Subject: Long-endurance observation drone that needs no runway

Hello,

We watch coastlines and shipping lanes for public agencies. Our crews work from small clearings and ship decks, so we need an uncrewed fixed-wing surveillance aircraft that takes off and lands vertically. We expect to order 20 a year.

Take-off mass is 120 kg. We would like it to weigh 90 kg dry, so that 20 kg of fuel and 10 kg of payload remain. The payload bay itself must bear 200 N. A patrol lasts ten hours, and the aircraft should reach 150 km/h. Allow three minutes of vertical flight in each sortie. It must stand a 3.8 g pull-up and a touchdown at 1.5 m/s, and it must roll on its own wheels on deck.

Rigged, the span may be up to 6.2 m. For the road it comes apart: the body must fit a trailer bed of 3.5 by 1.6 m, under a cover 1.1 m high, with the wings beside it. Two people rig it in the field with hand tools.

We supply two cameras. The daylight one is 40 mm square and 69 mm long and weighs 130 g; the thermal one is 36 mm square, just as long, and weighs 110 g. They need a steady view all round, from 15 degrees above the horizon to 100 degrees below it. The bay must also take our ship identification receiver, 110 x 140 x 50 mm and 0.7 kg, which has two M4 threads 124 mm apart.

It works outdoors, in rain and in full sun at up to 35 °C.

How you build it, and with whom, is up to you. If a target cannot be met, please tell us by how much.

Kind regards,
Head of flight operations

---

**Ten hours in the air, three minutes on thrust**

The sortie has two very different parts. In cruise, at a glide ratio of about 12, drag is 1,177 N / 12 = 98 N. At 30 m/s that is 2.9 kW, or about 4.2 kW at the shaft. Hover needs several times as much, but only for minutes.

Batteries alone lose: 30 kg of cells hold some 6 kWh, under two hours of cruise. Tilting the cruise propeller for lift would size one engine for hover and add a tilting joint to every thrust path. I separate the tasks. A 9 kW petrol twin drives a pusher, and electric rotors do nothing but lift. The pusher sits behind the pod, which keeps the view ahead clear of a propeller.

**Eight rotors in four places**

The rotors must clear the wing, pod and pusher. With 813 mm rotors at y -485 and 1280, the discs pass 78 mm ahead of the wing and 94 mm behind it. The rear discs clear the pusher's by about 30 mm, so there is little room for larger ones. Each corner gets a coaxial pair on a boom.

The centre of gravity lies near y 240, so a front pair carries 347 N and a rear pair 242 N. The ideal power is 18 kW in all. At 60 to 70 % overall efficiency it is 26 to 30 kW, or 290 to 340 A at 89 V. Six packs hold 6 x 29.6 V x 15 Ah = 2.66 kWh, and 80 % of that lasts over four minutes.

A front motor then gives about 8 N m, which is its rating; its peak is 15. At 7 kW each, a pair lifts some 450 N for a minute. If one front motor fails, the other gives about 300 N, 47 N short of its corner's load. The autopilot therefore spreads the load anew: 300 + 394 N in front and 289 + 195 N behind, with the 289 N on the failed motor's side. By thrust alone, these 1,178 N carry the aircraft for the one minute that the motors allow, and in that minute it must land. Cancelling the lone rotor's torque takes unequal speeds in the other pairs, which I have yet to work out.

**Balancing an engine at the back**

With the engine behind the wing, everything heavy that can move goes forward: packs in the nose, motor controllers in the booms ahead of the wing, tank just ahead of the balance point. Ten steel plates in the nose's tip add about 3 kg. The centre of gravity then lies between y 234 and 242, against an estimated neutral point at 280. On a mean chord of 742 mm that is a margin of 5.1 to 6.2 %, which is thin. Before forward flight the neutral point must be recalculated with booms and stopped rotors, which the estimate omits.

**A wing that slides off**

A one-piece wing of 5.5 m does not fit the trailer. The centre section is 1.36 m wide, and each outer panel slides into it on two tubes, which engage by 350 and 175 mm. Two shoulder screws lock each panel, and its plug mates as it slides home.

At 3.8 g about 1,600 N of lift acts 0.9 m beyond the joint, so the 60 x 1.6 mm spar sees 1,450 N m, or 350 MPa. 6061 would yield; 7075-T6, at about 500 MPa, holds. The 65 x 2.3 mm sleeve over the pod sees 2,600 N m and 380 MPa, also in 7075. The sliding tubes have 0.4 mm of play.

**Skins for twenty aircraft a year**

Carbon sandwich would be lighter, but every skin would have to be laid up and cured. I vacuum form thirteen ASA skins in hollow tools, which gives a true outer face. The inner face varies, so the pod's frames get a 0.3 mm glue line. Upper and lower skins part where the shape is widest, so that they leave their tools.

ASA is soft and grows in the sun. Aluminium stringers at 62 mm centres hold the wing skins, and the ribs are ASA too, so that ribs and skins grow alike along the chord. Small curved pieces are sintered in PA12 without tools. Flat frames are cut by laser, and longerons are sawn tube. The price of this choice is mass.

**Booms, and a tail clear of the pusher**

A single tail boom would run through the pusher's disc. The two lift booms therefore run on aft and end in inward-leaning fins, joined by a tailplane; this closes the frame. I size them for 540 N from a rotor pair at top speed, more than the motors can hold for a minute. It acts 785 mm ahead of the front boom bolt. The 60 x 86 x 1.2 mm section then sees 424 N m, about 85 MPa beside the bolt holes. Nylon blocks inside pass the bolts' load to the side walls.

At 150 km/h an aileron needs about 3 N m: 1,065 Pa x 0.1 m² x 0.133 m x 0.21. The same 4 N m servo, with a peak of 8, drives all five surfaces and the nose wheel. Servo arm and horn are equally long.

**Standing and landing**

A sprung strut on each side would need guides and dampers. One bow of 8 mm 7075 is both main legs and both springs. Each main wheel carries 342 N, 280 mm out from the bow's bolts, so the bow stands at 102 MPa across its bolt holes. The forward packs put 42 % of the weight, 494 N, on the nose wheel. Turning it at a standstill takes about 5 N m by estimate, which is above the servo's rating but within its peak.

**A ball that looks past straight down**

The cameras sit in a ball under the nose. Direct-drive motors avoid the backlash of gears: 0.25 N m in pan, 0.1 N m in tilt. The tilt motor can hold 0.5 kg only 20 mm off its axis, so a steel weight balances the cameras. A slip ring lets the pan turn endlessly. Tilt runs from 20 degrees up to 110 down, and a screw in a groove stops it just beyond each end.

**Two rails of power, and water kept out**

Lift runs at 89 V, in two fused strings, through a safety plug and a contactor. Avionics run at 28 V from the generator, a converter on the lift packs and a buffer battery. Heavy leads have their own grommets and floating plugs at the booms. The nose cover presses on a sponge seal, and a solid frame separates the tank from the lift supply in the nose. The lift leads to the wing still cross above the tank; how to keep fuel vapour from them must be settled before release. Motors, controllers, servos, packs, engine and autopilot are bought.

**Building and service**

The frames are bonded round the tank, and the hull and side panels close over them. Gear, engine, turret and equipment follow, then the centre section, booms, tail and panels. The tank is therefore built in for good. Ten screws free the nose cover, but the safety plug must come out first. With the packs, power board and avionics tray out, four more free the equipment floor. Four free the turret.

**Check against the brief**

- Dry mass 90 kg: missed. I estimate 108 kg with harness, turret and receiver.
- Payload 10 kg at 120 kg take-off: possible, but only 2 kg of fuel then remains. The bay must bear more than the 200 N, for at 3.8 g those 10 kg pull 373 N. That puts 15 N m on the tray beside its openings, or 54 MPa, 12 N m on each rail, or 18 MPa, and 93 N on each of the four M5 screws. 6061 yields at about 240 MPa, so by these sums the bay holds; it is still to be load-tested.
- Ten hours: missed. With the standard fit 12 kg of fuel may be carried; at about 2.2 kg/h that lasts under six hours, or under one with the full payload. The 19 litre tank could not hold ten hours' fuel either.
- 150 km/h: to be tested. At 65 % propeller efficiency the engine gives 140 N there, which asks for a glide ratio of 8.4.
- Three minutes vertical: the energy is there; motor heating is to be tested.
- 3.8 g: spar and sleeve hold. The upper skin is close to buckling in hot sun, by estimate 0.28 % of strain against 0.31 %, and is to be tested; if it buckles, the stringers must stand closer.
- Touchdown at 1.5 m/s: to be tested; the bow is estimated good for 1.8. The nose leg has only its tyre for a spring; its shock load is not yet calculated, and may call for a sprung strut.
- Rolling on deck: met, on three wheels, the front one steered by 30 degrees each way. For a moving deck, a brake or lashing points must be added.
- Span: met, 5.51 m. Trailer: the body fits, at 3.12 x 1.36 x 0.97 m with the lift rotors turned along the booms. That leaves 0.24 m of width for both wing panels, whose tips curl up 0.17 m; stowing them is to be tested.
- Rigging by two people: two screws a panel; to be tested.
- Camera view: the travel in pan and tilt is met, but a free view all round is missed. Aft, the belly hides everything down to roughly 10 degrees below the horizon, and the main wheels stand in the picture. Ahead, the nose leg stands in the picture, and the nose hides what lies more than about 10 degrees up. Steadiness is to be tested.
- Camera size: fit not shown. Plate and window are 69 mm apart, which leaves no clearance, so the plate must move aft. Lenses of 30 and 34 mm are assumed, for the buyer to confirm.
- Receiver: met. The tray takes its 110 x 140 x 50 mm on two M4 screws 124 mm apart.
- Rain and 35 °C: seals and cooling are to be tested. The radio may reach about 80 °C; if its maker allows less, it needs a larger heat sink.

The thin stability margin, the mass, the loss of a front motor and the masked camera view are the weak spots. Carbon skins and tail would ease the first two.

**To do next**

1 and 2 are tests, and hold up the release of the model that follows; 3 and 4 wait for the buyer's answers, and the model doesn't have them yet.

1. Hover on a tether with a front motor switched off. This must prove that the other seven hold height and heading, before anyone stands near a hover.
2. Load-test the payload tray, rails and screws with the 373 N of the pull-up.
3. For ten hours with full payload, cut the dry mass to 120 - 10 - 22 = 88 kg and enlarge the tank to about 30 litres. Carbon needs moulds and may not save enough: would under six hours do, with nothing beyond the standard fit on board?
4. Lower the turret in flight and fold all three wheels away, which adds mass; or may the aircraft turn to clear the view?

design.py (build123d, millimetres) builds the pieces and their assembly, and ends with product, the parts list, where each made piece names the folder of its shop programs. Part 1 of 6:

FILE: design.py
"""VTOL fixed-wing observation aircraft of 120 kg, with long wings and lift booms.
x points to the left wing tip, y aft from the wing's leading edge, z up. side = 1 is the left, -1 the right."""
import math
from bisect import bisect
from collections import namedtuple
from functools import cache

from build123d import *


BOND, SKIN, UPPER_SKIN, POD_WALL, COWL_WALL, SHELL = 0.15, 1.2, 1.4, 2, 1.6, 1.2  # glue line and walls
TAIL_SKIN, FIN_WALL, FIN_COLLAR, AILERON_WALL = 1.1, 1.2, 1.7, 1.2  # the collar takes the spigot of the fin's cap
WIDE_BOND, TRIM = 0.3, 0.12  # glue line on the free side of a formed skin, and how far its trimmed edge stands back from a seam
RIB_T, KINK_T, TIE_T, PLATE_T, FIREWALL_T, PAYLOAD_T = 3, 4, 4, 2, 4, 5
SOCKET_PLAY, HINGE_PLAY = 0.4, 0.35  # on the diameter: of a tube in a cut or sintered hole, and of a hinge rod where it only passes through
HINGE_BUSH, HINGE_LOCK = (4.04, 5.5, 4), (15, 9.5)  # bore, outside, length; the set screw that locks a rod in its surface: along and off the hinge

# Wing: flat underside, straight to the kink, then tapered
WING_Z, CHORD, NOSE_H, EDGE_T, CAMBER = 586, 780, 24, 3, 0.246
JOINT_X, KINK_X, TIP_X, TIP_LE, TIP_CHORD, SEAM = 680, 1810, 2560, 92, 553, 0.6
WINGLET = [  # x and z of the underside, roll, leading and trailing edge, share of the wing's thickness
    (TIP_X, 0, 0, TIP_LE, TIP_LE + TIP_CHORD, 1), (2612, 6, 14, 102, 639, 0.88), (2660, 26, 32, 132, 638, 0.72), (2702, 60, 48, 190, 648, 0.56),
    (2732, 104, 62, 295, 665, 0.44), (2750, 146, 70, 440, 680, 0.36), (2757, 171, 74, 625, 687, 0.3)]
WINGLET_SPLIT = 400  # in two for the printer's room
LENS_EDGE = [(2563, 136), (2625, 152), (2672, 212), (2790, 212)]
COMPASS, COMPASS_Y = (30, 8), 250  # one in each winglet, 1.9 m from the lift cables
SPAR, REAR_SPAR, TIP_SPAR = (250, 45), (560, 26), (312, 33)  # y, and z above the underside
SPAR_D, SLEEVE_D, REAR_D, REAR_SLEEVE_D, TIP_SPAR_D, COVE_D = 60, 65, 25, 28, 40, 22
SPAR_WALL, REAR_WALL = 1.6, 1.2
SPAR_IN, REAR_IN, TIP_SPAR_X = 330, 505, (1520, 2570)  # where the panel's spars begin
CENTRE_RIBS, PANEL_RIBS, TAPER_RIBS = (165, 330, 495), (960, 1245, 1530), (2060, 2320)  # and one in the middle
FITTING_T, FITTING_FOOT, FRONT_LUG, REAR_LUG, PILOT = 24, 3, 50, 40, (12, 3)
TIE_RINGS, TIE_FOOT, TIE_DEPTH, TIE_BOLT = (82, 38), 9, (70, 35), (30, -29)  # round the two sleeves; its lower edge, its depth at each sleeve, its bolt from the main sleeve
TIE_HOLES = [(72, 32), (116, 32), (158, 30), (197, 26), (232, 24), (264, 20)]  # aft of the main sleeve, and diameter
LOCK_X, LOCK_Z, LOCK_T, LOCK_SCREW = (525, 575), 0.8, 16, (6, 40, 9.5)  # two shoulder screws through each rear spar: diameter, shoulder and thread length
# The ribs are of the skins' ASA, so that skins and ribs grow alike along the chord, and their glue carries no heat stress. Along the span the stringers, at 62 centres, hold
# the skins back by 0.18 % in 30 K. The upper skin buckles between them at 0.31 %, and 3.8 g add 0.10 %
STRINGER_D, STRINGER_AT = 6, [0.12 + 0.08 * k for k in range(11)]
RIB_HOLE_AT, RIB_HOLE, RIB_RIM, RIB_WEB, REAR_SLOT = [0.08 * k for k in range(1, 9)], 0.066, 13, 8, 2  # lightening holes and their size, as shares of the chord; the rear spar's room to slide
WING_PLUG, WING_WAY_Y, WING_WAYS, WAY_D = (130, 40), 135, (16, 34, 118), 14  # connector in the joint ribs; grommets over the pod for plus, minus and signals
AILERON_AT, AILERON_X, AILERON_HORN_X, COVE = 0.8, (1814, 2185, 2556), 1862, 10

# Pod
POD = [  # y, half width, keel, crown, fullness above and below the chine
    (-708, 0, 435, 435, 2, 2.2), (-690, 42, 398, 497, 2, 2.5), (-660, 70, 381, 540, 2, 2.8), (-600, 105, 369, 585, 2, 3), (-500, 143, 357, 622, 2.05, 3.2),
    (-370, 172, 348, 641, 2.1, 3.3), (-250, 188, 342, 640, 2.2, 3.3), (-130, 196, 336, 630, 2.3, 3.2), (-50, 199, 320, 621, 2.45, 2.9), (30, 200, 281, 616, 2.6, 2.5),
    (120, 200, 239, 614, 2.8, 2.3), (260, 200, 211, 613, 3.1, 2.3), (420, 199, 203, 612, 3.3, 2.3), (570, 196, 212, 611, 3.3, 2.15), (700, 189, 247, 610, 3.3, 2),
    (800, 181, 312, 608, 3.2, 2), (900, 160, 368, 605, 3, 2), (965, 122, 402, 599, 2.7, 2), (1000, 84, 428, 584, 2.4, 2)]
CHINE_Z, LEAN, PAN_Z, THRUST_Z = 435, 0.028, 282, 505
CAP_Y, FIREWALL_Y, PAN_Y, COWL_Y = -655, 700, (15, 775), 1000
PROBE_Z, PROBE_TIP, PROBE_D = 431, -937, 12
NOSE_EYE, NOSE_EYE_WAY = (0, -689, 394), (0, -0.94, -0.34)
NOSE_FRAMES, FRONT_FRAME_Y, TANK_FRAME_Y = (-535, -365, -215), 4, 388
FLOOR_Z, BAR, BAR_WALL, NOSE_BAR_X, RAIL_X, RAIL_Z, TOP_BAR_X = 430, 20, 2, 100, 110, 340, 80
TOP_BAR, OVERHANG = (40, 30), 12  # 140 N m at the front wing bolt give 77 MPa beside its holes at 3.8 g; how far the tubes run on through their last frame
CLEAT, CLEAT_HOLE, RIVET_HOLE, CLINCH_HOLE = (25, 3, 18), 15, 4.9, 5.4  # angle: leg, wall, length; its holes, from the heel
FLOOR_SCREW_Y, FLOOR_WAYS = (-203, -28), [(-80, -116), (-150, -117), (-15, -111)]  # the equipment floor's screws; its grommets for converter, charge socket and 28 V
NOSE_BAR_H, WING_BUSH_H, NUT_BAR = 40, 8, (12, 8, 290)
TOP_BAR_Z = WING_Z - WING_BUSH_H - TOP_BAR[1] / 2
NOSE_SILL, PAN_SILL, SILL_T, RING_PLAY = (CAP_Y + 12.1, -270), (226, 582), 8, 0.4
RIM_Z, RIM_T, ARCH_Y, GUTTER_Z = (420, 476), 3, -22, 583  # the rim under the nose cover's edge; the walls of nose cap and gutter; the arch ahead of the wing, and the gutter behind it
ARCH_RIB, PLUG_SEAT_D = (14, 540), 40  # the rib at the back of the arch's foot: depth, and z of its top; the boss round the safety plug
SEAL, SEAL_ROOM, SEAL_Z, SEAL_Y = (6, 3), 2.2, 468, (CAP_Y + 5, -14)  # a sponge strip all round the cover, squeezed by a quarter
COVER_SCREWS, PAN_SCREWS, COWL_SCREWS = [(y, 446) for y in (-615, -470, -320, -170, -30)], [(y, 270) for y in (246, 404, 562)], [(711, 405), (711, 550)]  # y, z
TANK_HALF, TANK_WALL, TANK_R, TANK_KEEL_Z = 182, 3, 45, 338  # 19 litres
TANK_GAP, TANK_PAD, TANK_PAD_Y = 4, (150, 20, 6), (100, 295)  # it lies on foam pads all round
TANK_PORTS = [(-40, 350), (0, 350), (40, 350)]  # x and y on its top, above the fuel: filler, vent, feed
PANEL_UNITS = {"Master switch": (430, 480), "Ignition switch": (465, 480), "Fuelling valve": (640, 480)}  # y and z on the pod's right side
VENT_SPOT, CHARGE_SPOT, DRAINS = (470, 330), (-70, 400), (330, 420)  # the same in the hull; y of the drains in the belly pan's keel
PACK, PACK_R, PACK_PLAY, CRADLE_T, CRADLE_H, PAD_T = (80, 118, 132), 12, 2, 4, 34, 3
PACK_ROWS = [(44, -531, 385), (66, -403, FLOOR_Z + PLATE_T), (66, -277, FLOOR_Z + PLATE_T)]  # x, y and the cradle's underside; as far forward as they go, for balance
PACK_RODS = (-576, -486), (-459, -340, -224)  # y of the rods through the front and the main clamp
TRIM_PLATES, TRIM_T, TRIM_Y, TRIM_HALF, TRIM_Z = 10, 6, (-642, -597), (56, 80), 390  # they set the centre of gravity; half widths ahead and behind
TRIM_SCREWS, SHELF_Z = [(x, -610) for x in (-54, 54)], TRIM_Z + TRIM_PLATES * TRIM_T + PLATE_T  # the buffer battery's shelf lies on top of them
TRAY_AT, TRAY_DAMPERS, DAMPER_H = (46, -158), [(x, y) for x in (-38, 38) for y in (-38, 38)], 15
Unit = namedtuple("Unit", "x y size")
AUTOPILOT = Unit(0, 0, (60, 90, 32))  # on the avionics tray
RADIO = Unit(129, -154, (54, 84, 24))  # seated with thermal paste on the equipment floor, which spreads its heat
CONTACTOR, BUS, SAFETY = Unit(-140, -165, (56, 64, 68)), Unit(-70, -55, (50, 104, 40)), Unit(-150, -70, (44, 64, 54))  # on the equipment floor, under the nose cover
FUSES, STUD_H = [Unit(x, -160, (30, 76, 38)) for x in (-22, -60)], 14  # one for each string of packs
TAPS = Unit(-118, -70, (18, 64, 30))  # fuses the thin leads that are tapped off the lift rail
BUFFER, CONVERTER = Unit(0, -615, (88, 42, 86)), Unit(0, 281, (64, 90, 22))  # in the nose's tip, and hanging under the battery floor
ECU, PUMP = Unit(-75, 515, (80, 56, 24)), Unit(75, 515, (76, 34, 34))  # x and z on the firewall
RECEIVER, PAYLOAD_Y, RAIL_HOLES = Unit(0, 0, (110, 140, 50)), 160, range(35, 286, 50)
ANTENNA_Y, ANTENNA_X, ANTENNA_PLATE, ANTENNA_L = 500, 55, (44, 3), 105  # they hang in the plastic belly pan, below all frames and packs
POWER_BOARD, POWER_AT, BOARD_T, POST_H = (100, 130), (108, -54), 1.6, 8
BRANCHES = ("left boom", "left panel", "autopilot", "radio", "steering", "right boom", "right panel", "turret", "payload", "engine")
POWER_PLUGS = {**{name: ((-27, 27)[k // 5], 18 - 14 * (k % 5)) for k, name in enumerate(BRANCHES)},
               "generator": (-8, 55), "buffer battery": (-36, 55), "converter": (14, 55), "contactor coil": (-30, -57), "arm": (27, -57),
               "key": (-32, -49), "buses": (42, 36)}  # the plus pin, or the middle
TURRET_PLUGS = {"supply": (22, 28), "pan motor": (39, -3), "pan encoder": (18, -27), "slip ring": (-16, -27)}
FIREWALL_WAYS, FRAME_WAYS, PLATE_WAY = [(-25, 425), (25, 425)], [(-140, 385), (140, 385)], (0, 42)  # grommets for harness and fuel hose, and for the pan motor's lead
FEEDER_WAYS = [(8.5, 566), (25.5, 566), (142, 553)]  # grommets in the front frame for the wing's plus, minus and signal leads, on each side
FEEDER_LOW = 553  # over the tank the heavy leads dip to this z, so that they rise into the wing in a wide bend
TURRET_BOARD, TURRET_BOARD_Y, LAMP_BOARD = (90, 70), -105, (34, 16)

# Engine and pusher
ENGINE_MOUNTS, MOUNT_H = [(-16, 62), (16, 62), (-75, -53), (75, -53)], 20  # x, z from the crankshaft
RING_RELIEF = (100, 6, 8)  # the cowl ring is cut back over the upper mounts, so that the engine floats free: width, what is left of its depth, corner radius
STACK_X, STACK_Y, STACK_Z, STACK_D = 68, 838, (582, 662), 22
SHIELD, SHIELD_Y, SHIELD_T, SHIELD_R, COLLAR_T = (216, 180, 34), 820, 0.5, 2, 1  # over the silencers, under wing and cowl
SHIELD_Z = STACK_Z[0] - COLLAR_T - SHIELD_T
PUSHER_Y, PUSHER_D, PUSHER_HUB, PUSHER_BOLTS, PUSHER_TURN, SPINNER = 1012, 560, (50, 20), 29, 46, (56, 54)

# Booms and lift rotors
BOOM_X, BOOM_W, BOOM_H, BOOM_R, BOOM_WALL, TAIL_WALL = 630, 60, 86, 22, 1.2, 0.8  # drawn tubes
BOOM_SLEEVE_D, HARDPOINT_L, HARDPOINT_WAY, HARDPOINT_WAY_AT = 16, 30, (12, 20, 5.5), (17, 22)  # at each bolt a sleeve, and a block in the tube with four ways for the leads
SECTION_PLAY = 0.38  # across a bonded seat of a sintered piece on or in a drawn section
BOOM_Z, BOOM_NOSE, BOOM_END, CONE_Y = WING_Z - BOOM_H / 2, -660, 2124, 1950
ROTOR_Y, ROTOR_D, ROTOR_HUB, ROTOR_BOLTS = (-485, 1280), 813, (40, 12), 23
ROTOR_TURNS = (-13, 40, 14, -20)  # upper rotors as parked: left front and rear, right front and rear
MOTOR_D, MOTOR_H, MOTOR_BOLTS = 100, 43, 50
CARRIER_W, CARRIER_H, CARRIER_WALL, CARRIER_L, CARRIER_NOSE, CARRIER_TAIL = 52, 38, 1.5, 198, 85, 145
MOTOR_PLATE, SIDE_T, SIDE_BOLT, SIDE_SCREW = (CARRIER_W, 64, 8), 3, 37, 8
COLLAR_SCREWS = (100, 143, 186)  # from a rotor's axis, under the boom
COLLAR = (48, 88)  # the boom is pinched between these distances from a rotor's axis
ESC, ESC_Y, ESC_PAD = (24, 116, 40), (-219, -85), 0.5  # a pair at each place, ahead of the wing for balance; they cool through both walls of the boom, in the rotors' wash
FUSE_BLOCK, FUSE_BLOCK_Y = (24, 100, 40), 55
FUSE_OPENING, FUSE_COVER, FUSE_SCREWS, FUSE_GASKET_ROOM = (110, 30, 6), (144, 40, 2), (-64, 64), 1.5  # in the wall that faces the block, under the wing: its terminals and fuses are reached there
MOTOR_WAY, LUG_H = 16, 4  # the hole of a motor lead's grommet; how far the middle of a lug stands off its terminal
POWER_PLUG_Y, SIGNAL_PLUG_Y, POWER_PLUG_D, SIGNAL_PLUG_D, PLUG_RIM = (165, 195), 138, 22, 16, 1

# Tail: one section for fins and tailplane
TAIL_CHORD, TAIL_HINGE, TAIL_COVE, TAIL_Z, TAIL_LE = 355, 272, 6.5, 944, 1831
FIN_X, FIN_CANT, FIN_SWEEP, FIN_ROOT, ELBOW_R, RUDDER_ROOT, RUDDER_HORN = 634, 16.3, 9.3, 22, 24, 47, 146
FIN_CORNER = (TAIL_Z - BOOM_Z) / math.cos(math.radians(FIN_CANT))
ELBOW_L = ELBOW_R * math.tan(math.radians(90 - FIN_CANT) / 2)
FIN_TOP, TAIL_HALF = FIN_CORNER - ELBOW_L, FIN_X - FIN_CORNER * math.sin(math.radians(FIN_CANT)) - ELBOW_L
TAIL_SCREWS, TAIL_END = (46, 241), 12
ELEVATOR_GAP = 1.5  # at each end, for it grows more than the tailplane does
FIN_SPAR, TAIL_SPAR, TAIL_RIBS, ELEVATOR_SPLIT = (78, 20), (85, 20), (97, 291), 160
TAIL_WEB_U, TAIL_WEB_T = 256, 2  # ahead of the elevator; it closes the skins into a box, which takes the twist
FIN_BLEND_U, FIN_BLEND = 32, [(26, 52, 15), (36, 50, 19), (42, 44, 19), (47, 38, 17), (54, 34, 14), (68, 30, 9)]  # ellipses round the foot of its leading edge: height, half length, half width
FIN_WAY_Y, HINGE_D = 1905, 4

# Servo linkage, alike at all five surfaces: X along the hinge, Y aft, the link on the -Z side
ARM, LINK, SERVO, SERVO_GAP = 30, 95, (60, 22, 46), 9
HATCH = (-13.5, 69.5, -LINK - 59.5, -LINK + 23.5)
HATCH_SCREWS = [(x, -LINK + y) for x in (-8, 63) for y in (-53, 17)]
SERVO_HOLES = [(-2, -10), (40, -36)]  # along and below the servo's top

# Landing gear
WHEEL_D, TYRE_W, HUB_D, HUB_W, AXLE_FACE = 148, 38, 84, 32, 22
TRACK, MAIN_Y, NOSE_Y, RAKE = 360, 762, -482, 8
BOW_W, BOW_T, BOW_Z, BOW_R, LEG_END, LEG_W = 105, 8, 362, 224, 56, 68
BRACKET = [(0, 0), (96, 0), (96, 24), (26, 72), (0, 72)]  # from the firewall and the bow's top
BRACKET_EYE, BRACKET_BORE, BRACKET_X, BRACKET_T = (40, 41), 26, (-80, 80), 16
BOW_BOLTS, BRACKET_BOLTS = [(x, y) for x in BRACKET_X for y in (735, 780)], [(x, z) for x in BRACKET_X for z in (376, 420)]
AXLE_SPIGOT = (12, 5.5)  # in a reamed hole of the leg
SPAT = [(-92, 3, 7), (-86, 21, 43), (-70, 35, 72), (-40, 45, 97), (0, 48, 106), (40, 44, 94), (80, 31, 63), (115, 14, 26), (134, 3, 6)]  # y, half width, height
SPAT_Z, SPAT_SCREWS = -12, (22, 42)
STRUT_D, STRUT, SOCKET, BLOCK_S = 20, (83, 373), (244, 358), 288  # along the strut from the axle
FORK_T, FORK_W, FORK_R, STEER_SERVO_S = 6, 40, 12, 395
BLOCK_SCREWS = [(x, y) for x in (-NOSE_BAR_X, NOSE_BAR_X) for y in (-455, -420)]

# Turret, about the ball's centre
TURRET, BALL_R, BALL_HALF, FACE_Y, NECK_D, NECK_Z, CHEEK_X = (0, -60, 235), 78, 42, -58, 100, 100, 74
WINDOWS = [(27, 38), (-25, 42)]  # z and diameter: daylight, thermal
CHEEK_SLOT = (28, 9, 0.8)  # the recess in each cheek's flat
YOKE_X, BALL_SPLIT, TRUNNION_BOLTS, TILT_BOLTS, PAN_BOLTS, CAP_BOLTS = (43, 50), 24, 27, 54, 48, 62
TILT_RANGE, STOP_SCREW, STOP_OVERRUN = (-20, 110), 120, 2  # the left tilt housing's screw at this angle is longer, and runs in a groove of the ball
STOP_GROOVE, STOP_RIB = (4, 5.6), (8, 7.6)  # width and depth of that groove, and of the rib behind it
GASKET_T, GASKET_ROOM = 2, 1.3  # closed-cell foam under the ball's back and both cheeks
WEIGHT_D, WEIGHT_Y = 30, (57, 70)  # balances the cameras about the tilt axis
PAN_JOINT, PAN_TOP, TURRET_DAMPERS = 134, 156, [(x, y) for x in (-62, 62) for y in (-42, 42)]

X, Y, Z = Vector(1, 0, 0), Vector(0, 1, 0), Vector(0, 0, 1)
FOOT = (Align.CENTER, Align.CENTER, Align.MIN)
Bore = namedtuple("Bore", "at along d depth tap sink ream", defaults=(False, 0, False))
COARSE = {2.5: 0.45, 3: 0.5, 4: 0.7, 5: 0.8, 6: 1, 8: 1.25}


# ---------------------------------------------------------------- helpers

def sin(degrees):
    return math.sin(math.radians(degrees))


def cos(degrees):
    return math.cos(math.radians(degrees))


def steps(a, b, n):
    return [a + (b - a) * k / n for k in range(n + 1)]


def circle_of(d, n, start=0):
    return [(d / 2 * cos(start + 360 * k / n), d / 2 * sin(start + 360 * k / n)) for k in range(n)]


def at(origin, z=Z, x=None):
    return Location(Plane(Vector(origin), x_dir=x, z_dir=Vector(z)))


def across(place):
    """The place on the right for a piece that is symmetric about its XZ plane, or mirrored about it."""
    plane = Plane(place)
    return at(*(Vector(-v.X, v.Y, v.Z) for v in (plane.origin, plane.z_dir, plane.x_dir)))


def handed(part, side, about=Plane.YZ):
    return part if side > 0 else mirror(part, about)


def box(x0, x1, y0, y1, z0, z1):
    return Solid.make_box(x1 - x0, y1 - y0, z1 - z0, Plane((x0, y0, z0)))


def rod(d, a, b):
    a, b = Vector(a), Vector(b)
    return Solid.make_cylinder(d / 2, (b - a).length, Plane(a, z_dir=b - a))


def prism(points, z0, z1):
    return Solid.extrude(Face(Wire.make_polygon([(x, y, z0) for x, y in points])), (0, 0, z1 - z0))


def cut(*shapes):
    add(list(shapes), mode=Mode.SUBTRACT)


def keep(shape):
    add(shape, mode=Mode.INTERSECT)


def common(a, b):
    return Compound(a.intersect(b).solids())


def drill(holes):
    """Holes made in a jig; a tapped one is drawn at its major diameter, and a blind one runs on at the core size."""
    for h in holes:
        a, way = Vector(h.at), Vector(h.along).normalized()
        cut(rod(h.d, a - way * 0.5, a + way * (h.depth if h.tap in (False, True) else h.tap)))
        if h.tap not in (False, True):
            cut(rod(h.d - COARSE[h.d], a, a + way * h.depth))
        if h.sink:
            cut(Solid.make_cone(h.sink / 2, 0, h.sink / 2, Plane(a, z_dir=way)))


def round_holes(places, d):
    with Locations(*places):
        Circle(d / 2, mode=Mode.SUBTRACT)


def window(x0, x1, y0, y1, r):
    with Locations(((x0 + x1) / 2, (y0 + y1) / 2)):
        RectangleRounded(x1 - x0, y1 - y0, r, mode=Mode.SUBTRACT)


def turned(profile, holes=()):
    """A round piece about z from its half section: (diameter, z) corners."""
    with BuildPart() as piece:
        with BuildSketch(Plane.XZ):
            add(Face(Wire.make_polygon([(d / 2, z) for d, z in profile])))
        revolve(axis=Axis.Z)
        drill(holes)
    return piece.part


def ring(bore, d, z0, z1):
    return turned([(bore, z0), (d, z0), (d, z1), (bore, z1)])


def tube(d, wall, length, holes=()):
    with BuildPart() as piece:
        with BuildSketch():
            Circle(d / 2)
            if wall:
                Circle(d / 2 - wall, mode=Mode.SUBTRACT)
        extrude(amount=length)
        drill(holes)
    return piece.part


def box_tube(w, h, wall, r, y0, y1, holes=()):
    with BuildPart() as piece:
        with BuildSketch(Plane.XZ.offset(-y0)):
            RectangleRounded(w, h, r)
            RectangleRounded(w - 2 * wall, h - 2 * wall, r - wall, mode=Mode.SUBTRACT)
        extrude(amount=y0 - y1)
        drill(holes)
    return piece.part


def smooth(knots, rows):
    """A natural cubic spline through rows of sizes."""
    h = [b - a for a, b in zip(knots, knots[1:])]
    bends = []
    for col in zip(*rows):
        c, d = [0], [0]
        for k in range(1, len(h)):
            pivot = 2 * (h[k - 1] + h[k]) - h[k - 1] * c[-1]
            c.append(h[k] / pivot)
            d.append((6 * ((col[k + 1] - col[k]) / h[k] - (col[k] - col[k - 1]) / h[k - 1]) - h[k - 1] * d[-1]) / pivot)
        m = [0]
        for ck, dk in zip(c[::-1], d[::-1]):
            m.insert(0, dk - ck * m[0])
        bends.append((col, m))

    def row(u):
        k = min(max(bisect(knots, u) - 1, 0), len(h) - 1)
        b = (u - knots[k]) / h[k]
        return [(1 - b) * v[k] + b * v[k + 1] + (((1 - b) ** 3 - 1 + b) * m[k] + (b ** 3 - b) * m[k + 1]) * h[k] ** 2 / 6 for v, m in bends]
    return row


def spline(points):
    return Edge.make_spline([Vector(p) for p in points], parameters=list(range(len(points))))


def outline(*runs):
    """A closed wire of runs of points (a spline each, or a line), with straight edges across the gaps between them."""
    runs, edges = [[Vector(p) for p in run] for run in runs], []
    for run, after in zip(runs, runs[1:] + runs[:1]):
        if len(run) > 1:
            edges.append(spline(run) if len(run) > 2 else Edge.make_line(*run))
        if (after[0] - run[-1]).length > 1e-5:
            edges.append(Edge.make_line(run[-1], after[0]))
    return Wire(edges)


def inside_of(curve, ts, inset):
    """Points of a plane curve, moved to its right by inset."""
    points = []
    for t in ts:
        (x, y), (xa, ya), (xb, yb) = curve(t), curve(t - 1e-5), curve(t + 1e-5)
        run = math.hypot(xb - xa, yb - ya)
        points.append((x + inset * (yb - ya) / run, y - inset * (xb - xa) / run))
    return points


# ---------------------------------------------------------------- outer shapes

pod_row = smooth([math.sqrt(r[0] - POD[0][0]) for r in POD], [r[1:] for r in POD])


def pod_surface(y, a, up):
    half, keel, crown, n_up, n_down = pod_row(math.sqrt(y - POD[0][0]))
    f = min(max((y - FIREWALL_Y) / (COWL_Y - FIREWALL_Y), 0), 1)
    chine = CHINE_Z + (THRUST_Z - CHINE_Z) * f * f * (3 - 2 * f)
    high, n = (crown - chine, n_up) if up > 0 else (chine - keel, n_down)
    r = (abs(cos(a)) ** n + abs(sin(a)) ** n) ** (-1 / n)
    return Vector((half - LEAN * high * r * sin(a)) * r * cos(a), y, chine + up * high * r * sin(a))


def pod_point(y, a, up, inset=0):
    """A point of the pod's section at y, inset under the skin, and the outward normal. a runs from the left chine (0) over the crown (up = 1) or the keel (-1) to 180."""
    p, t = pod_surface(y, a, up), (pod_surface(y, a + 0.01, up) - pod_surface(y, a - 0.01, up)).normalized()
    out = X * cos(a) if a in (0, 180) else Vector(t.Z, 0, -t.X) * up
    slope = out.dot(pod_surface(y + 0.05, a, up) - pod_surface(y - 0.05, a, up)) / 0.1
    return p - out * inset * math.hypot(1, slope), (out - Y * slope).normalized()


def pod_half(y, up, inset=0):
    return [pod_point(y, a, up, inset)[0] for a in steps(0, 180, 24)]


def pod_stations(y0, y1):
    us = steps(math.sqrt(y0 - POD[0][0] + 300), math.sqrt(y1 - POD[0][0] + 300), max(8, round((y1 - y0) / 36)))
    return [u * u + POD[0][0] - 300 for u in us]


@cache
def pod_body(y0, y1, inset=0):
    ys = pod_stations(y0, y1) if y0 > CAP_Y - 30 else [u * u + POD[0][0] for u in steps(math.sqrt(y0 - POD[0][0]), math.sqrt(y1 - POD[0][0]), 10)]
    return Solid.make_loft([outline(pod_half(y, 1, inset), pod_half(y, -1, inset)[::-1]) for y in ys])


@cache
def pod_skin(y0, y1, up):
    return Solid.make_loft([outline(pod_half(y, up), pod_half(y, up, POD_WALL)[::-1]) for y in pod_stations(y0, y1)])


def pod_spot(y, z):
    """The place on the pod's left side at y and z, with its z axis outward."""
    up, lo, hi = (1 if z > CHINE_Z else -1), 0, 90
    for _ in range(24):
        a = (lo + hi) / 2
        lo, hi = (a, hi) if (pod_surface(y, a, up).Z - z) * up < 0 else (lo, a)
    return at(*pod_point(y, a, up))


def skin_holes(spots, d):
    planes = [Plane(p) for s in spots for p in (pod_spot(*s), across(pod_spot(*s)))]
    return [Bore(p.origin, -p.z_dir, d, SILL_T + 4) for p in planes]


def frame_face(y, t):
    """What fits inside the skins from y to y + t, in x and z."""
    middle = Vector(0, 0, CHINE_Z)
    tight = lambda up: [min((Vector(p.X, 0, p.Z) for p in pair), key=lambda p: (p - middle).length) for pair in zip(pod_half(y, up, POD_WALL + WIDE_BOND), pod_half(y + t, up, POD_WALL + WIDE_BOND))]
    return Face(outline([(p.X, p.Z) for p in tight(1)], [(p.X, p.Z) for p in tight(-1)[::-1]]))


def wing_station(x):
    f = max(0, (abs(x) - KINK_X) / (TIP_X - KINK_X))
    return TIP_LE * f, CHORD + (TIP_CHORD - CHORD) * f


def wing_height(chord, u, share=1):
    return (NOSE_H * (1 - u) + CAMBER * chord * math.sqrt(u) * (1 - u)) * share + EDGE_T * u


def wing_runs(le, chord, inset=0, end=1.0, share=1):
    """The section's upper run, and the nose and flat of its lower run, each from the leading edge aft."""
    upper = inside_of(lambda t: (le + chord * t * t, (NOSE_H * (1 - t * t) + CAMBER * chord * t * (1 - t * t)) * share + EDGE_T * t * t), steps(0, math.sqrt(end), 20), inset)
    nose = inside_of(lambda t: (le + 0.2 * chord * t * t, NOSE_H * share * (1 - t) ** 2), steps(0, 1, 16), -inset)
    return upper, nose, [nose[-1], (upper[-1][0], inset)]


def wing_inside(x, gap, end):
    """The same runs, gap inside the skins at x."""
    (upper, _, _), (_, nose, flat) = (wing_runs(*wing_station(x), skin + gap, end) for skin in (UPPER_SKIN, SKIN))
    return upper, [upper[0], *nose[1:]], [flat[0], (upper[-1][0], SKIN + gap)]


def wing_wire(runs, plane=Plane.XY):
    upper, nose, flat = ([plane.from_local_coords(p) for p in run] for run in runs)
    return outline(upper, flat[::-1], nose[::-1])


def wing_body(xs, inset=0):
    return Solid.make_loft([wing_wire(wing_runs(*wing_station(x), inset), Plane.YZ.offset(x)) for x in xs], True)


def wing_skin(xs, up):
    wires = []
    for x in xs:
        outer, inner = ([[(x, *p) for p in run] for run in wing_runs(*wing_station(x), inset)] for inset in (0, UPPER_SKIN if up > 0 else SKIN))
        inner[2][1] = (x, outer[2][1][1], SKIN)
        wires.append(outline(outer[0], inner[0][::-1]) if up > 0 else outline(outer[1], outer[2], inner[2][::-1], inner[1][::-1]))
    skin = Solid.make_loft(wires, True)
    return skin if up > 0 else skin.split(Plane.XY.offset(NOSE_H - TRIM), Keep.BOTTOM)


def aileron_hinge(x):
    f = (x - KINK_X) / (TIP_X - KINK_X)
    chord = CHORD + (TIP_CHORD - CHORD) * f
    return Vector(x, TIP_LE * f + AILERON_AT * chord, wing_height(chord, AILERON_AT) * 0.494)


AILERON_WAY = (aileron_hinge(TIP_X) - aileron_hinge(KINK_X)).normalized()
AILERON_LINK = at(aileron_hinge(AILERON_HORN_X), AILERON_WAY.cross(Z.cross(AILERON_WAY)), AILERON_WAY)
winglet_row = smooth(range(len(WINGLET)), WINGLET)


@cache
def winglet_body(inset=0):
    wires = []
    for k in steps(0, 6, 24) if not inset else steps(0, 4, 16):
        x, z, roll, le, te, share = winglet_row(k)
        plane = Plane((x + 2.5 * (inset > 0 and k == 0), 0, z), x_dir=Y, z_dir=(cos(roll), 0, sin(roll)))
        wires.append(wing_wire(wing_runs(le, te - le, inset * (1 + 0.15 * k), 0.92 if inset else 1, share), plane))
    return Solid.make_loft(wires)


def tail_height(t):
    return TAIL_CHORD * t * (1 - t * t) * (0.165 - 0.05 * t * t) + t * t


def tail_run(inset=0, end=TAIL_CHORD):
    return inside_of(lambda t: (TAIL_CHORD * t * t, tail_height(t)), steps(0, math.sqrt(end / TAIL_CHORD), 20), inset)


def tail_wire(plane, inset=0, end=TAIL_CHORD):
    run = tail_run(inset, end)
    return outline([plane.from_local_coords(p) for p in run], [plane.from_local_coords((u, -v)) for u, v in run[::-1]])


def tail_body(s0, s1, inset=0, end=TAIL_CHORD, sweep=0):
    """Chord along x, span along z."""
    return Solid.make_loft([tail_wire(Plane((s * sweep, 0, s)), inset, end) for s in (s0, s1)], True)


SWEEP, TAIL_NOSE_R = math.tan(math.radians(FIN_SWEEP)), tail_height(math.sqrt(TAIL_HINGE / TAIL_CHORD))
FIN_WAY = Vector(sin(FIN_SWEEP), 0, cos(FIN_SWEEP))
FIN = at((FIN_X, TAIL_LE - FIN_TOP * SWEEP, BOOM_Z), (-sin(FIN_CANT), 0, cos(FIN_CANT)), Y)
TAILPLANE, WING, BOOM = at((0, TAIL_LE, TAIL_Z), -X, Y), Pos(0, 0, WING_Z), Pos(BOOM_X, 0, BOOM_Z)


def fin_point(u, s):
    return Vector(u + s * SWEEP, 0, s)


RUDDER_LINK, ELEVATOR_LINK = at(fin_point(TAIL_HINGE, RUDDER_HORN), -Y, -FIN_WAY), at((TAIL_HINGE, 0, 28), -Y, -Z)


def flap_wire(plane, r, aft, top, bottom, inset=0):
    """A control surface's section: a nose of radius r about the hinge, and flats to the trailing edge's corners."""
    turns = [math.atan2(v, aft) + way * math.acos(r / math.hypot(aft, v)) for v, way in ((top, 1), (bottom, -1))]
    r -= inset
    height = lambda a, u: (r - u * math.cos(a)) / math.sin(a)
    while height(turns[0], aft) - height(turns[1], aft) < 1.5:
        aft -= 2
    a, b = (plane.from_local_coords((r * math.cos(t), r * math.sin(t))) for t in turns)
    c, d = (plane.from_local_coords((aft, height(t, aft))) for t in turns)
    return Wire([Edge.make_three_point_arc(b, plane.from_local_coords((-r, 0)), a), Edge.make_line(a, c), Edge.make_line(c, d), Edge.make_line(d, b)])


def aileron_body(x0, x1, inset=0):
    hinges = [aileron_hinge(x) for x in (x0, x1)]
    return Solid.make_loft([flap_wire(Plane(h, Y, X), h.Z, sum(wing_station(h.X)) - h.Y, EDGE_T - h.Z, -h.Z, inset) for h in hinges], True)


def tail_flap_body(s0, s1, inset=0, sweep=0):
    return Solid.make_loft([flap_wire(Plane((TAIL_HINGE + s * sweep, 0, s)), TAIL_NOSE_R, TAIL_CHORD - TAIL_HINGE, 1, -1, inset) for s in (s0, s1)], True)


def boom_body(rows, inset=0, ruled=False):
    """Along y through rows of (y, width, height, z of the middle, corner radius)."""
    wires = []
    for y, w, h, z, r in rows:
        wire = Wire.make_rect(w - 2 * inset, h - 2 * inset)
        wires.append(Plane((0, y, z), X, -Y) * wire.fillet_2d(max(r - inset, 0.4), wire.vertices()))
    return Solid.make_loft(wires, ruled)


def boom_prism(y0, y1, inset=0):
    return boom_body([(y, BOOM_W, BOOM_H, 0, BOOM_R) for y in (y0, y1)], inset, True)


def pinched(way):
    """Rows from a motor mount out to the boom's full section."""
    return [(way * (COLLAR[0] + (COLLAR[1] - COLLAR[0]) * f), BOOM_W - 3 * g, BOOM_H - 40 * g, 0, BOOM_R - 14 * g) for f in steps(0, 1, 6) for g in [(1 - f) ** 2.2]]


# ---------------------------------------------------------------- pod: skins

HULL_OPENINGS = [(TURRET[1], NECK_D + 8), (NOSE_Y + (352 - WHEEL_D / 2) * math.tan(math.radians(RAKE)), 38)]  # y, diameter
SAFETY_Z, PLUG_SEAL, PLUG_SEAL_X = FLOOR_Z + PLATE_T + 20, (30, 20, 5), 182  # a foam ring round the safety plug: outside, bore, thickness
PANEL_HOLES = skin_holes(PANEL_UNITS.values(), 19.5)[1::2]
COVER_HOLES = [*skin_holes(COVER_SCREWS, 4.5), Bore((-POD[10][1] - 1, SAFETY.y, SAFETY_Z), X, 24, 12)]  # the safety plug must be out before the cover lifts
HULL_HOLES = skin_holes([VENT_SPOT], 10)[1:] + skin_holes([CHARGE_SPOT], 19.5)[1:]
PAN_HOLES = [*skin_holes(PAN_SCREWS, 4.5), *(Bore(pod_surface(y, 90, -1), Z, 10, 8) for y in DRAINS)]


def make_hull():
    with BuildPart() as hull:
        add(pod_skin(CAP_Y, FIREWALL_Y, -1))
        cut(box(-250, 250, -100, 800, 150, PAN_Z), box(-250, 250, -700, 800, CHINE_Z - TRIM, 500), *(rod(d, (0, y, 250), (0, y, 400)) for y, d in HULL_OPENINGS))
        drill(HULL_HOLES)
    return hull.part


def make_nose_cover():
    with BuildPart() as cover:
        add(pod_skin(CAP_Y + SEAM, -SEAM, 1))
        keep(box(-250, 250, -700, 10, CHINE_Z + SEAM - TRIM, 700))
        drill(COVER_HOLES)
    return cover.part


def make_side_panel(side):
    with BuildPart() as panel:
        add(pod_skin(0, FIREWALL_Y, 1))
        keep(box(*sorted((side * 20, side * 250)), -10, 800, CHINE_Z + TRIM, WING_Z - 0.3))
        drill(PANEL_HOLES if side < 0 else [])
    return panel.part


def make_belly_pan():
    with BuildPart() as pan:
        add(pod_skin(*PAN_Y, -1))
        keep(box(-250, 250, 0, 800, 150, PAN_Z - SEAM))
        drill(PAN_HOLES)
    return pan.part


def make_nose_cap():
    eye, way = Vector(NOSE_EYE), Vector(NOSE_EYE_WAY).normalized()
    with BuildPart() as cap:
        add(pod_body(POD[0][0] + 0.4, CAP_Y - 0.1))
        add(pod_body(CAP_Y - 3, CAP_Y + 12, POD_WALL + 0.35))  # spigot
        cut(pod_body(POD[0][0] + 12, CAP_Y + 14, POD_WALL + SEAL_ROOM + RIM_T))
        cut(box(-250, 250, SEAL_Y[0] - 1, CAP_Y + 13, SEAL_Z - 2, 700).cut(pod_body(CAP_Y, CAP_Y + 15, POD_WALL + SEAL_ROOM)))  # rebate for the cover's seal
        add(rod(22, (0, -700, PROBE_Z), (0, -665, PROBE_Z)))
        add(Solid.make_cone(11, 16, 26, Plane(eye, z_dir=-way)))  # chin for the pilot's camera
        cut(rod(PROBE_D + 0.2, (0, -720, PROBE_Z), (0, -670, PROBE_Z)), rod(8, (0, -680, PROBE_Z), (0, -650, PROBE_Z)))
        cut(rod(14.2, eye + way * 12, eye - way * 22), rod(8, eye, eye - way * 40))
    return cap.part


def make_saddle():
    """Fills the wedge between the pod's top and the rising underside of the wing's nose."""
    with BuildPart() as saddle:
        add(pod_body(0, 70))
        keep(box(-250, 250, 0, 60, WING_Z, WING_Z + NOSE_H - 6))
        cut(WING * wing_body((-250, 250), -0.2))
    return saddle.part


def make_pan_sill(side):
    """Bonded inside the hull's edge; the belly pan laps onto it and is screwed to its inserts."""
    with BuildPart() as sill:
        add(pod_body(*PAN_SILL, POD_WALL + WIDE_BOND))
        keep(box(60, 250, PAN_SILL[0] - 1, PAN_SILL[1] + 1, PAN_Z - 21, PAN_Z + 21))
        cut(pod_body(PAN_SILL[0] - 4, PAN_SILL[1] + 4, POD_WALL + SILL_T))
        drill(skin_holes(PAN_SCREWS, 5)[::2])
    return handed(sill.part, side)


def add_rim(span, room):
    """What lies in room of the rim that is bonded inside the hull's edge. The nose cover laps over it, is screwed to its inserts, and presses on the seal in its rebate."""
    body = lambda inset, grow: pod_body(span[0] - grow, span[1] + grow, POD_WALL + inset)
    add(body(WIDE_BOND, 0))
    keep(room)
    cut(body(SILL_T, 4))
    cut(box(-250, 250, -700, SEAL_Y[1] + SEAL[0] + 2, SEAL_Z - 2, 700).cut(body(SEAL_ROOM, 2)))
    drill(skin_holes([spot for spot in COVER_SCREWS if span[0] < spot[0] < span[1]], 5)[::2])


def make_nose_sill(side):
    with BuildPart() as sill:
        add_rim(NOSE_SILL, box(30, 250, -700, 0, *RIM_Z))
    return handed(sill.part, side)


def make_cover_arch(side):
    """Carries the rim on, and over the top ahead of the wing. Its back wall shuts the bay off."""
    span, back, plug = (NOSE_SILL[1] + 0.1, FRONT_FRAME_Y - 0.1), -SEAM / 2, Vector(PLUG_SEAL_X, SAFETY.y, SAFETY_Z)
    with BuildPart() as room:
        add([box(0.05, 250, -300, 10, *RIM_Z), box(0.05, 250, ARCH_Y, 10, RIM_Z[0], 700)])
    with BuildPart() as arch:
        add_rim(span, room.part)
        add(common(pod_body(back - RIM_T, span[1], POD_WALL + SEAL_ROOM), box(0.05, 250, -10, 10, GUTTER_Z - 3, 700)))
        add(common(pod_body(back - RIM_T, span[1], POD_WALL + SEAL_ROOM).cut(pod_body(-10, 10, POD_WALL + ARCH_RIB[0])), box(0.05, 250, -10, 10, RIM_Z[0], ARCH_RIB[1])))
        cut(box(-250, 250, back, 10, GUTTER_Z, 700))
        if side < 0:
            add(common(rod(PLUG_SEAT_D, plug, plug + X * 15), pod_body(SAFETY.y - 30, SAFETY.y + 30, POD_WALL + SEAL_ROOM + 0.5)))
            cut(rod(COVER_HOLES[-1].d, plug - X, plug + X * 15))
    return handed(arch.part, side)


def make_cover_seal():
    """Stuck in the rim's rebate, with its ends butted."""
    width, thick = SEAL
    with BuildPart() as seal:
        add(pod_body(SEAL_Y[0], SEAL_Y[1] + width, POD_WALL + SEAL_ROOM - thick))
        cut(box(-250, 250, -700, 10, 200, SEAL_Z), box(-250, 250, SEAL_Y[0] + width, SEAL_Y[1], SEAL_Z + width, 700))
        cut(pod_body(SEAL_Y[0] - 2, SEAL_Y[1] + width + 2, POD_WALL + SEAL_ROOM - 0.05))
    return seal.part


def make_plug_seal():
    d, bore, t = PLUG_SEAL
    return tube(d, (d - bore) / 2, t)


def make_cowl_ring():
    with BuildPart() as lip:
        add(pod_body(FIREWALL_Y + 0.1, FIREWALL_Y + 22, POD_WALL + RING_PLAY))
        keep(box(-250, 250, 600, 800, 385, WING_Z - 2))
        cut(common(pod_body(FIREWALL_Y - 3, FIREWALL_Y + 25, POD_WALL + SILL_T), box(-250, 250, 600, 800, 300, WING_Z - 6)))
        width, left, r = RING_RELIEF
        with BuildSketch(Plane.XY.offset(THRUST_Z)):
            with Locations((0, FIREWALL_Y + left)):
                RectangleRounded(width, 2 * MOUNT_H, r, align=(Align.CENTER, Align.MIN))
        extrude(amount=WING_Z - THRUST_Z, mode=Mode.SUBTRACT)
        drill(skin_holes(COWL_SCREWS, 5))
    return lip.part

def make_cowl():
    with BuildPart() as cowl:
        add(pod_body(FIREWALL_Y + SEAM, COWL_Y))
        cut(pod_body(FIREWALL_Y - 1, COWL_Y + 1, POD_WALL), pod_body(FIREWALL_Y + 26, COWL_Y + 2, COWL_WALL))
        cut(box(-250, 250, 600, 800, 150, PAN_Z), box(-250, 250, 600, CHORD + 2, WING_Z - 1, 700))
        cut(box(-250, 250, 600, MAIN_Y + BOW_W / 2 + 3, BOW_Z - BOW_T - 9, BOW_Z + 3))  # for the bow
        with BuildSketch(Plane.YZ):  # inlets for the engine's fan
            with Locations((756, 470)):
                RectangleRounded(56, 120, 24)
        extrude(amount=250, both=True, mode=Mode.SUBTRACT)
        cut(*(rod(STACK_D + 32, (x, STACK_Y, 560), (x, STACK_Y, 650)) for x in (-STACK_X, STACK_X)))
        drill(skin_holes(COWL_SCREWS, 4.5))
    return cowl.part


def make_heat_shield():
    """Bright stainless, with air on both sides."""
    width, length, high = SHIELD
    with BuildPart() as shield:
        with BuildSketch(Plane.XZ):
            for inset, mode in ((0, Mode.ADD), (SHIELD_T, Mode.SUBTRACT)):
                with Locations((0, SHIELD_T - high)):
                    RectangleRounded(width - 2 * inset, 2 * (high - inset), SHIELD_R + SHIELD_T - inset, mode=mode)
            with Locations((0, SHIELD_T - 2 * high)):
                Rectangle(2 * width, 2 * high, mode=Mode.SUBTRACT)
        extrude(amount=length / 2, both=True)
        cut(*(rod(18.4, (x, STACK_Y - SHIELD_Y, -1), (x, STACK_Y - SHIELD_Y, 2)) for x in (-STACK_X, STACK_X)))
    return shield.part


# ---------------------------------------------------------------- pod: frames, floors and tank

def bar_holes(x, z, width, height=None):
    with Locations((-x, z), (x, z)):
        RectangleRounded(width + SOCKET_PLAY, (height or width) + SOCKET_PLAY, 2, mode=Mode.SUBTRACT)


def cleat_holes(x, z, width):
    """For the rivets of the cleats on both sides of a pair of tubes."""
    round_holes([(i * x + k * (width / 2 + CLEAT_HOLE), z) for i in (-1, 1) for k in (-1, 1)], RIVET_HOLE)


def frame_top():
    """Flat under the wing, and closed over the top longerons, from which the pod hangs."""
    with Locations((0, WING_Z + 50 - 0.3)):
        Rectangle(500, 100, mode=Mode.SUBTRACT)
    bar_holes(TOP_BAR_X, TOP_BAR_Z, *TOP_BAR)


def unit_holes(unit):
    """Two M4 along a unit's longer side."""
    w, l, _ = unit.size
    return [(unit.x + k * (w / 2 - 8) * (w > l), unit.y + k * (l / 2 - 8) * (w <= l)) for k in (-1, 1)]


def make_nose_frame(k):
    with BuildPart() as frame:
        with BuildSketch():
            add(frame_face(NOSE_FRAMES[k], PLATE_T))
            with Locations((0, FLOOR_Z - BAR + 150)):
                Rectangle(500, 300, mode=Mode.SUBTRACT)
            if k == 0:  # it ends under the longerons, and carries the front cradle
                window(-250, 250, FLOOR_Z - NOSE_BAR_H - 0.05, 500, 1)
                window(-NOSE_BAR_X + BAR / 2 - 2, NOSE_BAR_X - BAR / 2 + 2, PACK_ROWS[0][2] - BOND, 500, 1)
            else:
                bar_holes(NOSE_BAR_X, FLOOR_Z - NOSE_BAR_H / 2, BAR, NOSE_BAR_H)
                for x0, x1 in ((-70, -8), (8, 70)):
                    window(x0, x1, 380, FLOOR_Z - BAR - 10, 8)
        extrude(amount=PLATE_T)
    return frame.part


def make_front_frame():
    """Shuts the tank's bay off from the electrics; each of the wing's leads has its own grommet."""
    with BuildPart() as frame:
        with BuildSketch():
            add(frame_face(FRONT_FRAME_Y, PLATE_T))
            frame_top()
            cleat_holes(TOP_BAR_X, TOP_BAR_Z, TOP_BAR[0])
            round_holes([(k * x, z) for k in (-1, 1) for x, z in FEEDER_WAYS], WAY_D)
            round_holes(FRAME_WAYS, 22)
            bar_holes(NOSE_BAR_X, FLOOR_Z - NOSE_BAR_H / 2, BAR, NOSE_BAR_H)
            bar_holes(RAIL_X, RAIL_Z, BAR)
        extrude(amount=PLATE_T)
    return frame.part


def make_tank_frame():
    with BuildPart() as frame:
        with BuildSketch():
            add(frame_face(TANK_FRAME_Y, PLATE_T))
            frame_top()
            window(-250, 250, 100, PAN_Z + 23, 1)  # over the pan's sills
            window(-88, 88, 200, RAIL_Z - 18, 20)  # the payload bay runs through
            window(-56, 56, 362, 474, 25)
            window(-150, 150, 506, 532, 12)
            window(-48, 48, 542, 572, 10)  # fuel hoses
            round_holes(FRAME_WAYS, 22)
            cleat_holes(NOSE_BAR_X, FLOOR_Z - NOSE_BAR_H / 2, BAR)
            bar_holes(NOSE_BAR_X, FLOOR_Z - NOSE_BAR_H / 2, BAR, NOSE_BAR_H)
            bar_holes(RAIL_X, RAIL_Z, BAR)
        extrude(amount=PLATE_T)
    return frame.part


def make_firewall():
    """It reaches down to the belly pan, and so shuts the engine off from the tank's bay."""
    with BuildPart() as wall:
        with BuildSketch():
            add(frame_face(FIREWALL_Y - FIREWALL_T, FIREWALL_T))
            frame_top()
            bar_holes(RAIL_X, RAIL_Z, BAR)
            cleat_holes(TOP_BAR_X, TOP_BAR_Z, TOP_BAR[0])
            cleat_holes(RAIL_X, RAIL_Z, BAR)
            round_holes([(x, THRUST_Z + z) for x, z in ENGINE_MOUNTS], 6.6)
            round_holes(BRACKET_BOLTS, 8.5)
            round_holes([p for u in FIREWALL_UNITS for p in unit_holes(u)], 4.5)
            round_holes(FIREWALL_WAYS, 14)
        extrude(amount=FIREWALL_T)
    return wall.part


FIREWALL_UNITS, FLOOR_UNITS = (ECU, PUMP), (CONTACTOR, *FUSES, BUS, SAFETY, TAPS, RADIO)
WING_BOLTS = (SPAR[0] - FRONT_LUG, REAR_SPAR[0] + REAR_LUG)
FRONT_FACE, TANK_FACE, FIREWALL_FACE = FRONT_FRAME_Y + PLATE_T, TANK_FRAME_Y + PLATE_T, FIREWALL_Y - FIREWALL_T  # on which the cleats lie
TOP_BAR_HOLES = [*(h for y in WING_BOLTS for h in (Bore((0, y, -TOP_BAR[1] / 2), Z, 9, 6), Bore((0, y, TOP_BAR[1] / 2), -Z, 14, 8))),
                 *(Bore((TOP_BAR[0] / 2, y, 0), -X, RIVET_HOLE, TOP_BAR[0] + 3) for y in (FRONT_FACE + CLEAT_HOLE, FIREWALL_FACE - CLEAT_HOLE))]
NOSE_BAR_HOLES = [*(Bore((0, y, NOSE_BAR_H / 2), -Z, 10.1, NOSE_BAR_H + 5) for x, y in BLOCK_SCREWS if x > 0),
                  *(Bore((BAR / 2, y, z), -X, RIVET_HOLE, BAR + 3) for y, z in ((TANK_FACE + CLEAT_HOLE, 0), *((y, NOSE_BAR_H / 2 - CLEAT_HOLE) for y in FLOOR_SCREW_Y)))]
RAIL_BORES = [*(Bore((0, y, -BAR / 2), Z, 5.5, 7) for y in RAIL_HOLES), Bore((0, ANTENNA_Y, -BAR / 2), Z, RIVET_HOLE, 7), Bore((BAR / 2, FIREWALL_FACE - CLEAT_HOLE, 0), -X, RIVET_HOLE, BAR + 3)]
NUT_BAR_HOLES = [Bore((0, y - PAYLOAD_Y, -NUT_BAR[1] / 2), Z, 5, NUT_BAR[1] + 4, True) for y in RAIL_HOLES]
TOP_BAR_SIZES = (*TOP_BAR, BAR_WALL, 2.5, FRONT_FRAME_Y - OVERHANG, FIREWALL_Y + OVERHANG)
NOSE_BAR_SIZES = (BAR, NOSE_BAR_H, BAR_WALL, 2.5, NOSE_FRAMES[0] - 5, TANK_FACE + CLEAT[0] + 2)
RAIL_SIZES = (BAR, BAR, BAR_WALL, 2.5, FRONT_FRAME_Y - OVERHANG, FIREWALL_Y + OVERHANG)
FLOOR_SCREWS = [(k * (NOSE_BAR_X + BAR / 2 + CLEAT_HOLE), y) for k in (-1, 1) for y in FLOOR_SCREW_Y]
POWER_POSTS = [(i * (POWER_BOARD[0] / 2 - 5), k * (POWER_BOARD[1] / 2 - 5)) for i in (-1, 1) for k in (-1, 1)]
POWER_PLACE = Pos(*POWER_AT, FLOOR_Z) * Rot(0, 0, 90)
PAYLOAD_SCREWS = [(x, y) for x in (-RAIL_X, RAIL_X) for y in (-75, 75)]


def make_top_longeron():
    return box_tube(*TOP_BAR_SIZES, TOP_BAR_HOLES)


def make_nose_longeron():
    return box_tube(*NOSE_BAR_SIZES, NOSE_BAR_HOLES)


def make_payload_rail():
    return box_tube(*RAIL_SIZES, RAIL_BORES)


def cleat_bores(d):
    """A rivet's hole in the leg that lies on the tube, and one of diameter d in the other."""
    return [Bore((0, CLEAT_HOLE, 0), X, RIVET_HOLE, CLEAT[1] + 3), Bore((CLEAT_HOLE, 0, 0), Y, d, CLEAT[1] + 3)]


def make_cleat(d):
    """A length of angle, bonded and riveted between a tube and a frame; or with a clinch nut, for the equipment floor."""
    leg, wall, length = CLEAT
    with BuildPart() as cleat:
        with BuildSketch():
            Polygon((0, 0), (leg, 0), (leg, wall), (wall, wall), (wall, leg), (0, leg), align=None)
        extrude(amount=length / 2, both=True)
        drill(cleat_bores(d))
    return cleat.part


def make_antenna_plate():
    """Riveted across the payload rails, which with the frames are the antennas' ground."""
    with BuildPart() as plate:
        with BuildSketch():
            RectangleRounded(2 * RAIL_X + BAR, ANTENNA_PLATE[0], 10)
            round_holes([(k * RAIL_X, 0) for k in (-1, 1)], RIVET_HOLE)
            round_holes([(k * ANTENNA_X, 0) for k in (-1, 1)], 19.2)  # NMO mounts
            window(-34, 34, -12, 12, 10)
        extrude(amount=ANTENNA_PLATE[1])
    return plate.part


def make_nut_bar():
    """Lies in a payload rail, and gives its screws their length of thread."""
    width, high, length = NUT_BAR
    with BuildPart() as bar:
        Box(width, length, high)
        drill(NUT_BAR_HOLES)
    return bar.part


def make_battery_floor():
    (x, ahead, _), (_, behind, _) = PACK_ROWS[1:]
    with BuildPart() as floor:
        with BuildSketch():
            with Locations((0, (ahead + behind) / 2)):
                RectangleRounded(2 * x + PACK[0] + 8, behind - ahead + PACK[1] + 8, 6)
            window(-20, 20, -450, -366, 6)  # steering servo
            for y in (ahead, behind):
                for x0, x1 in ((-82, -40), (40, 82)):
                    window(x0, x1, y - 45, y + 45, 12)
            round_holes(BLOCK_SCREWS, 5.5)
            round_holes([(0, y) for y in PACK_RODS[1]], CLINCH_HOLE)
            round_holes([(x, -y) for x, y in unit_holes(CONVERTER)], 4.5)
        extrude(amount=PLATE_T)
    return floor.part


def make_equipment_floor():
    """Four screws hold it; it lifts out with the switchgear, and uncovers the turret's board. It is the radio's heat sink."""
    with BuildPart() as floor:
        with BuildSketch():
            with Locations((0, -105)):
                RectangleRounded(352, 210, 6)
            round_holes([p for u in FLOOR_UNITS for p in unit_holes(u)] + [(TRAY_AT[0] + x, TRAY_AT[1] + y) for x, y in TRAY_DAMPERS], 4.5)
            round_holes([tuple((POWER_PLACE * Pos(p)).position)[:2] for p in POWER_POSTS], 4.2)  # M3 clinch standoffs
            round_holes(FLOOR_SCREWS, 4.5)
            round_holes(FLOOR_WAYS, WAY_D)
            window(-38, 38, TURRET[1] - 38, TURRET[1] + 40, 10)  # over the turret's screws
        extrude(amount=PLATE_T)
    return floor.part


def make_avionics_tray():
    with BuildPart() as tray:
        with BuildSketch():
            RectangleRounded(96, 100, 10)
            round_holes(TRAY_DAMPERS + unit_holes(AUTOPILOT), 4.5)
            window(-16, 16, -22, 22, 8)
        extrude(amount=PLATE_T)
    return tray.part


def make_payload_tray():
    with BuildPart() as tray:
        with BuildSketch():
            RectangleRounded(2 * RAIL_X + BAR, 176, 10)
            round_holes(PAYLOAD_SCREWS, 5.5)
            round_holes(unit_holes(RECEIVER), 4.5)
            for x0, x1 in ((-92, -30), (30, 92)):
                window(x0, x1, -55, 55, 15)
        extrude(amount=PAYLOAD_T)
    return tray.part
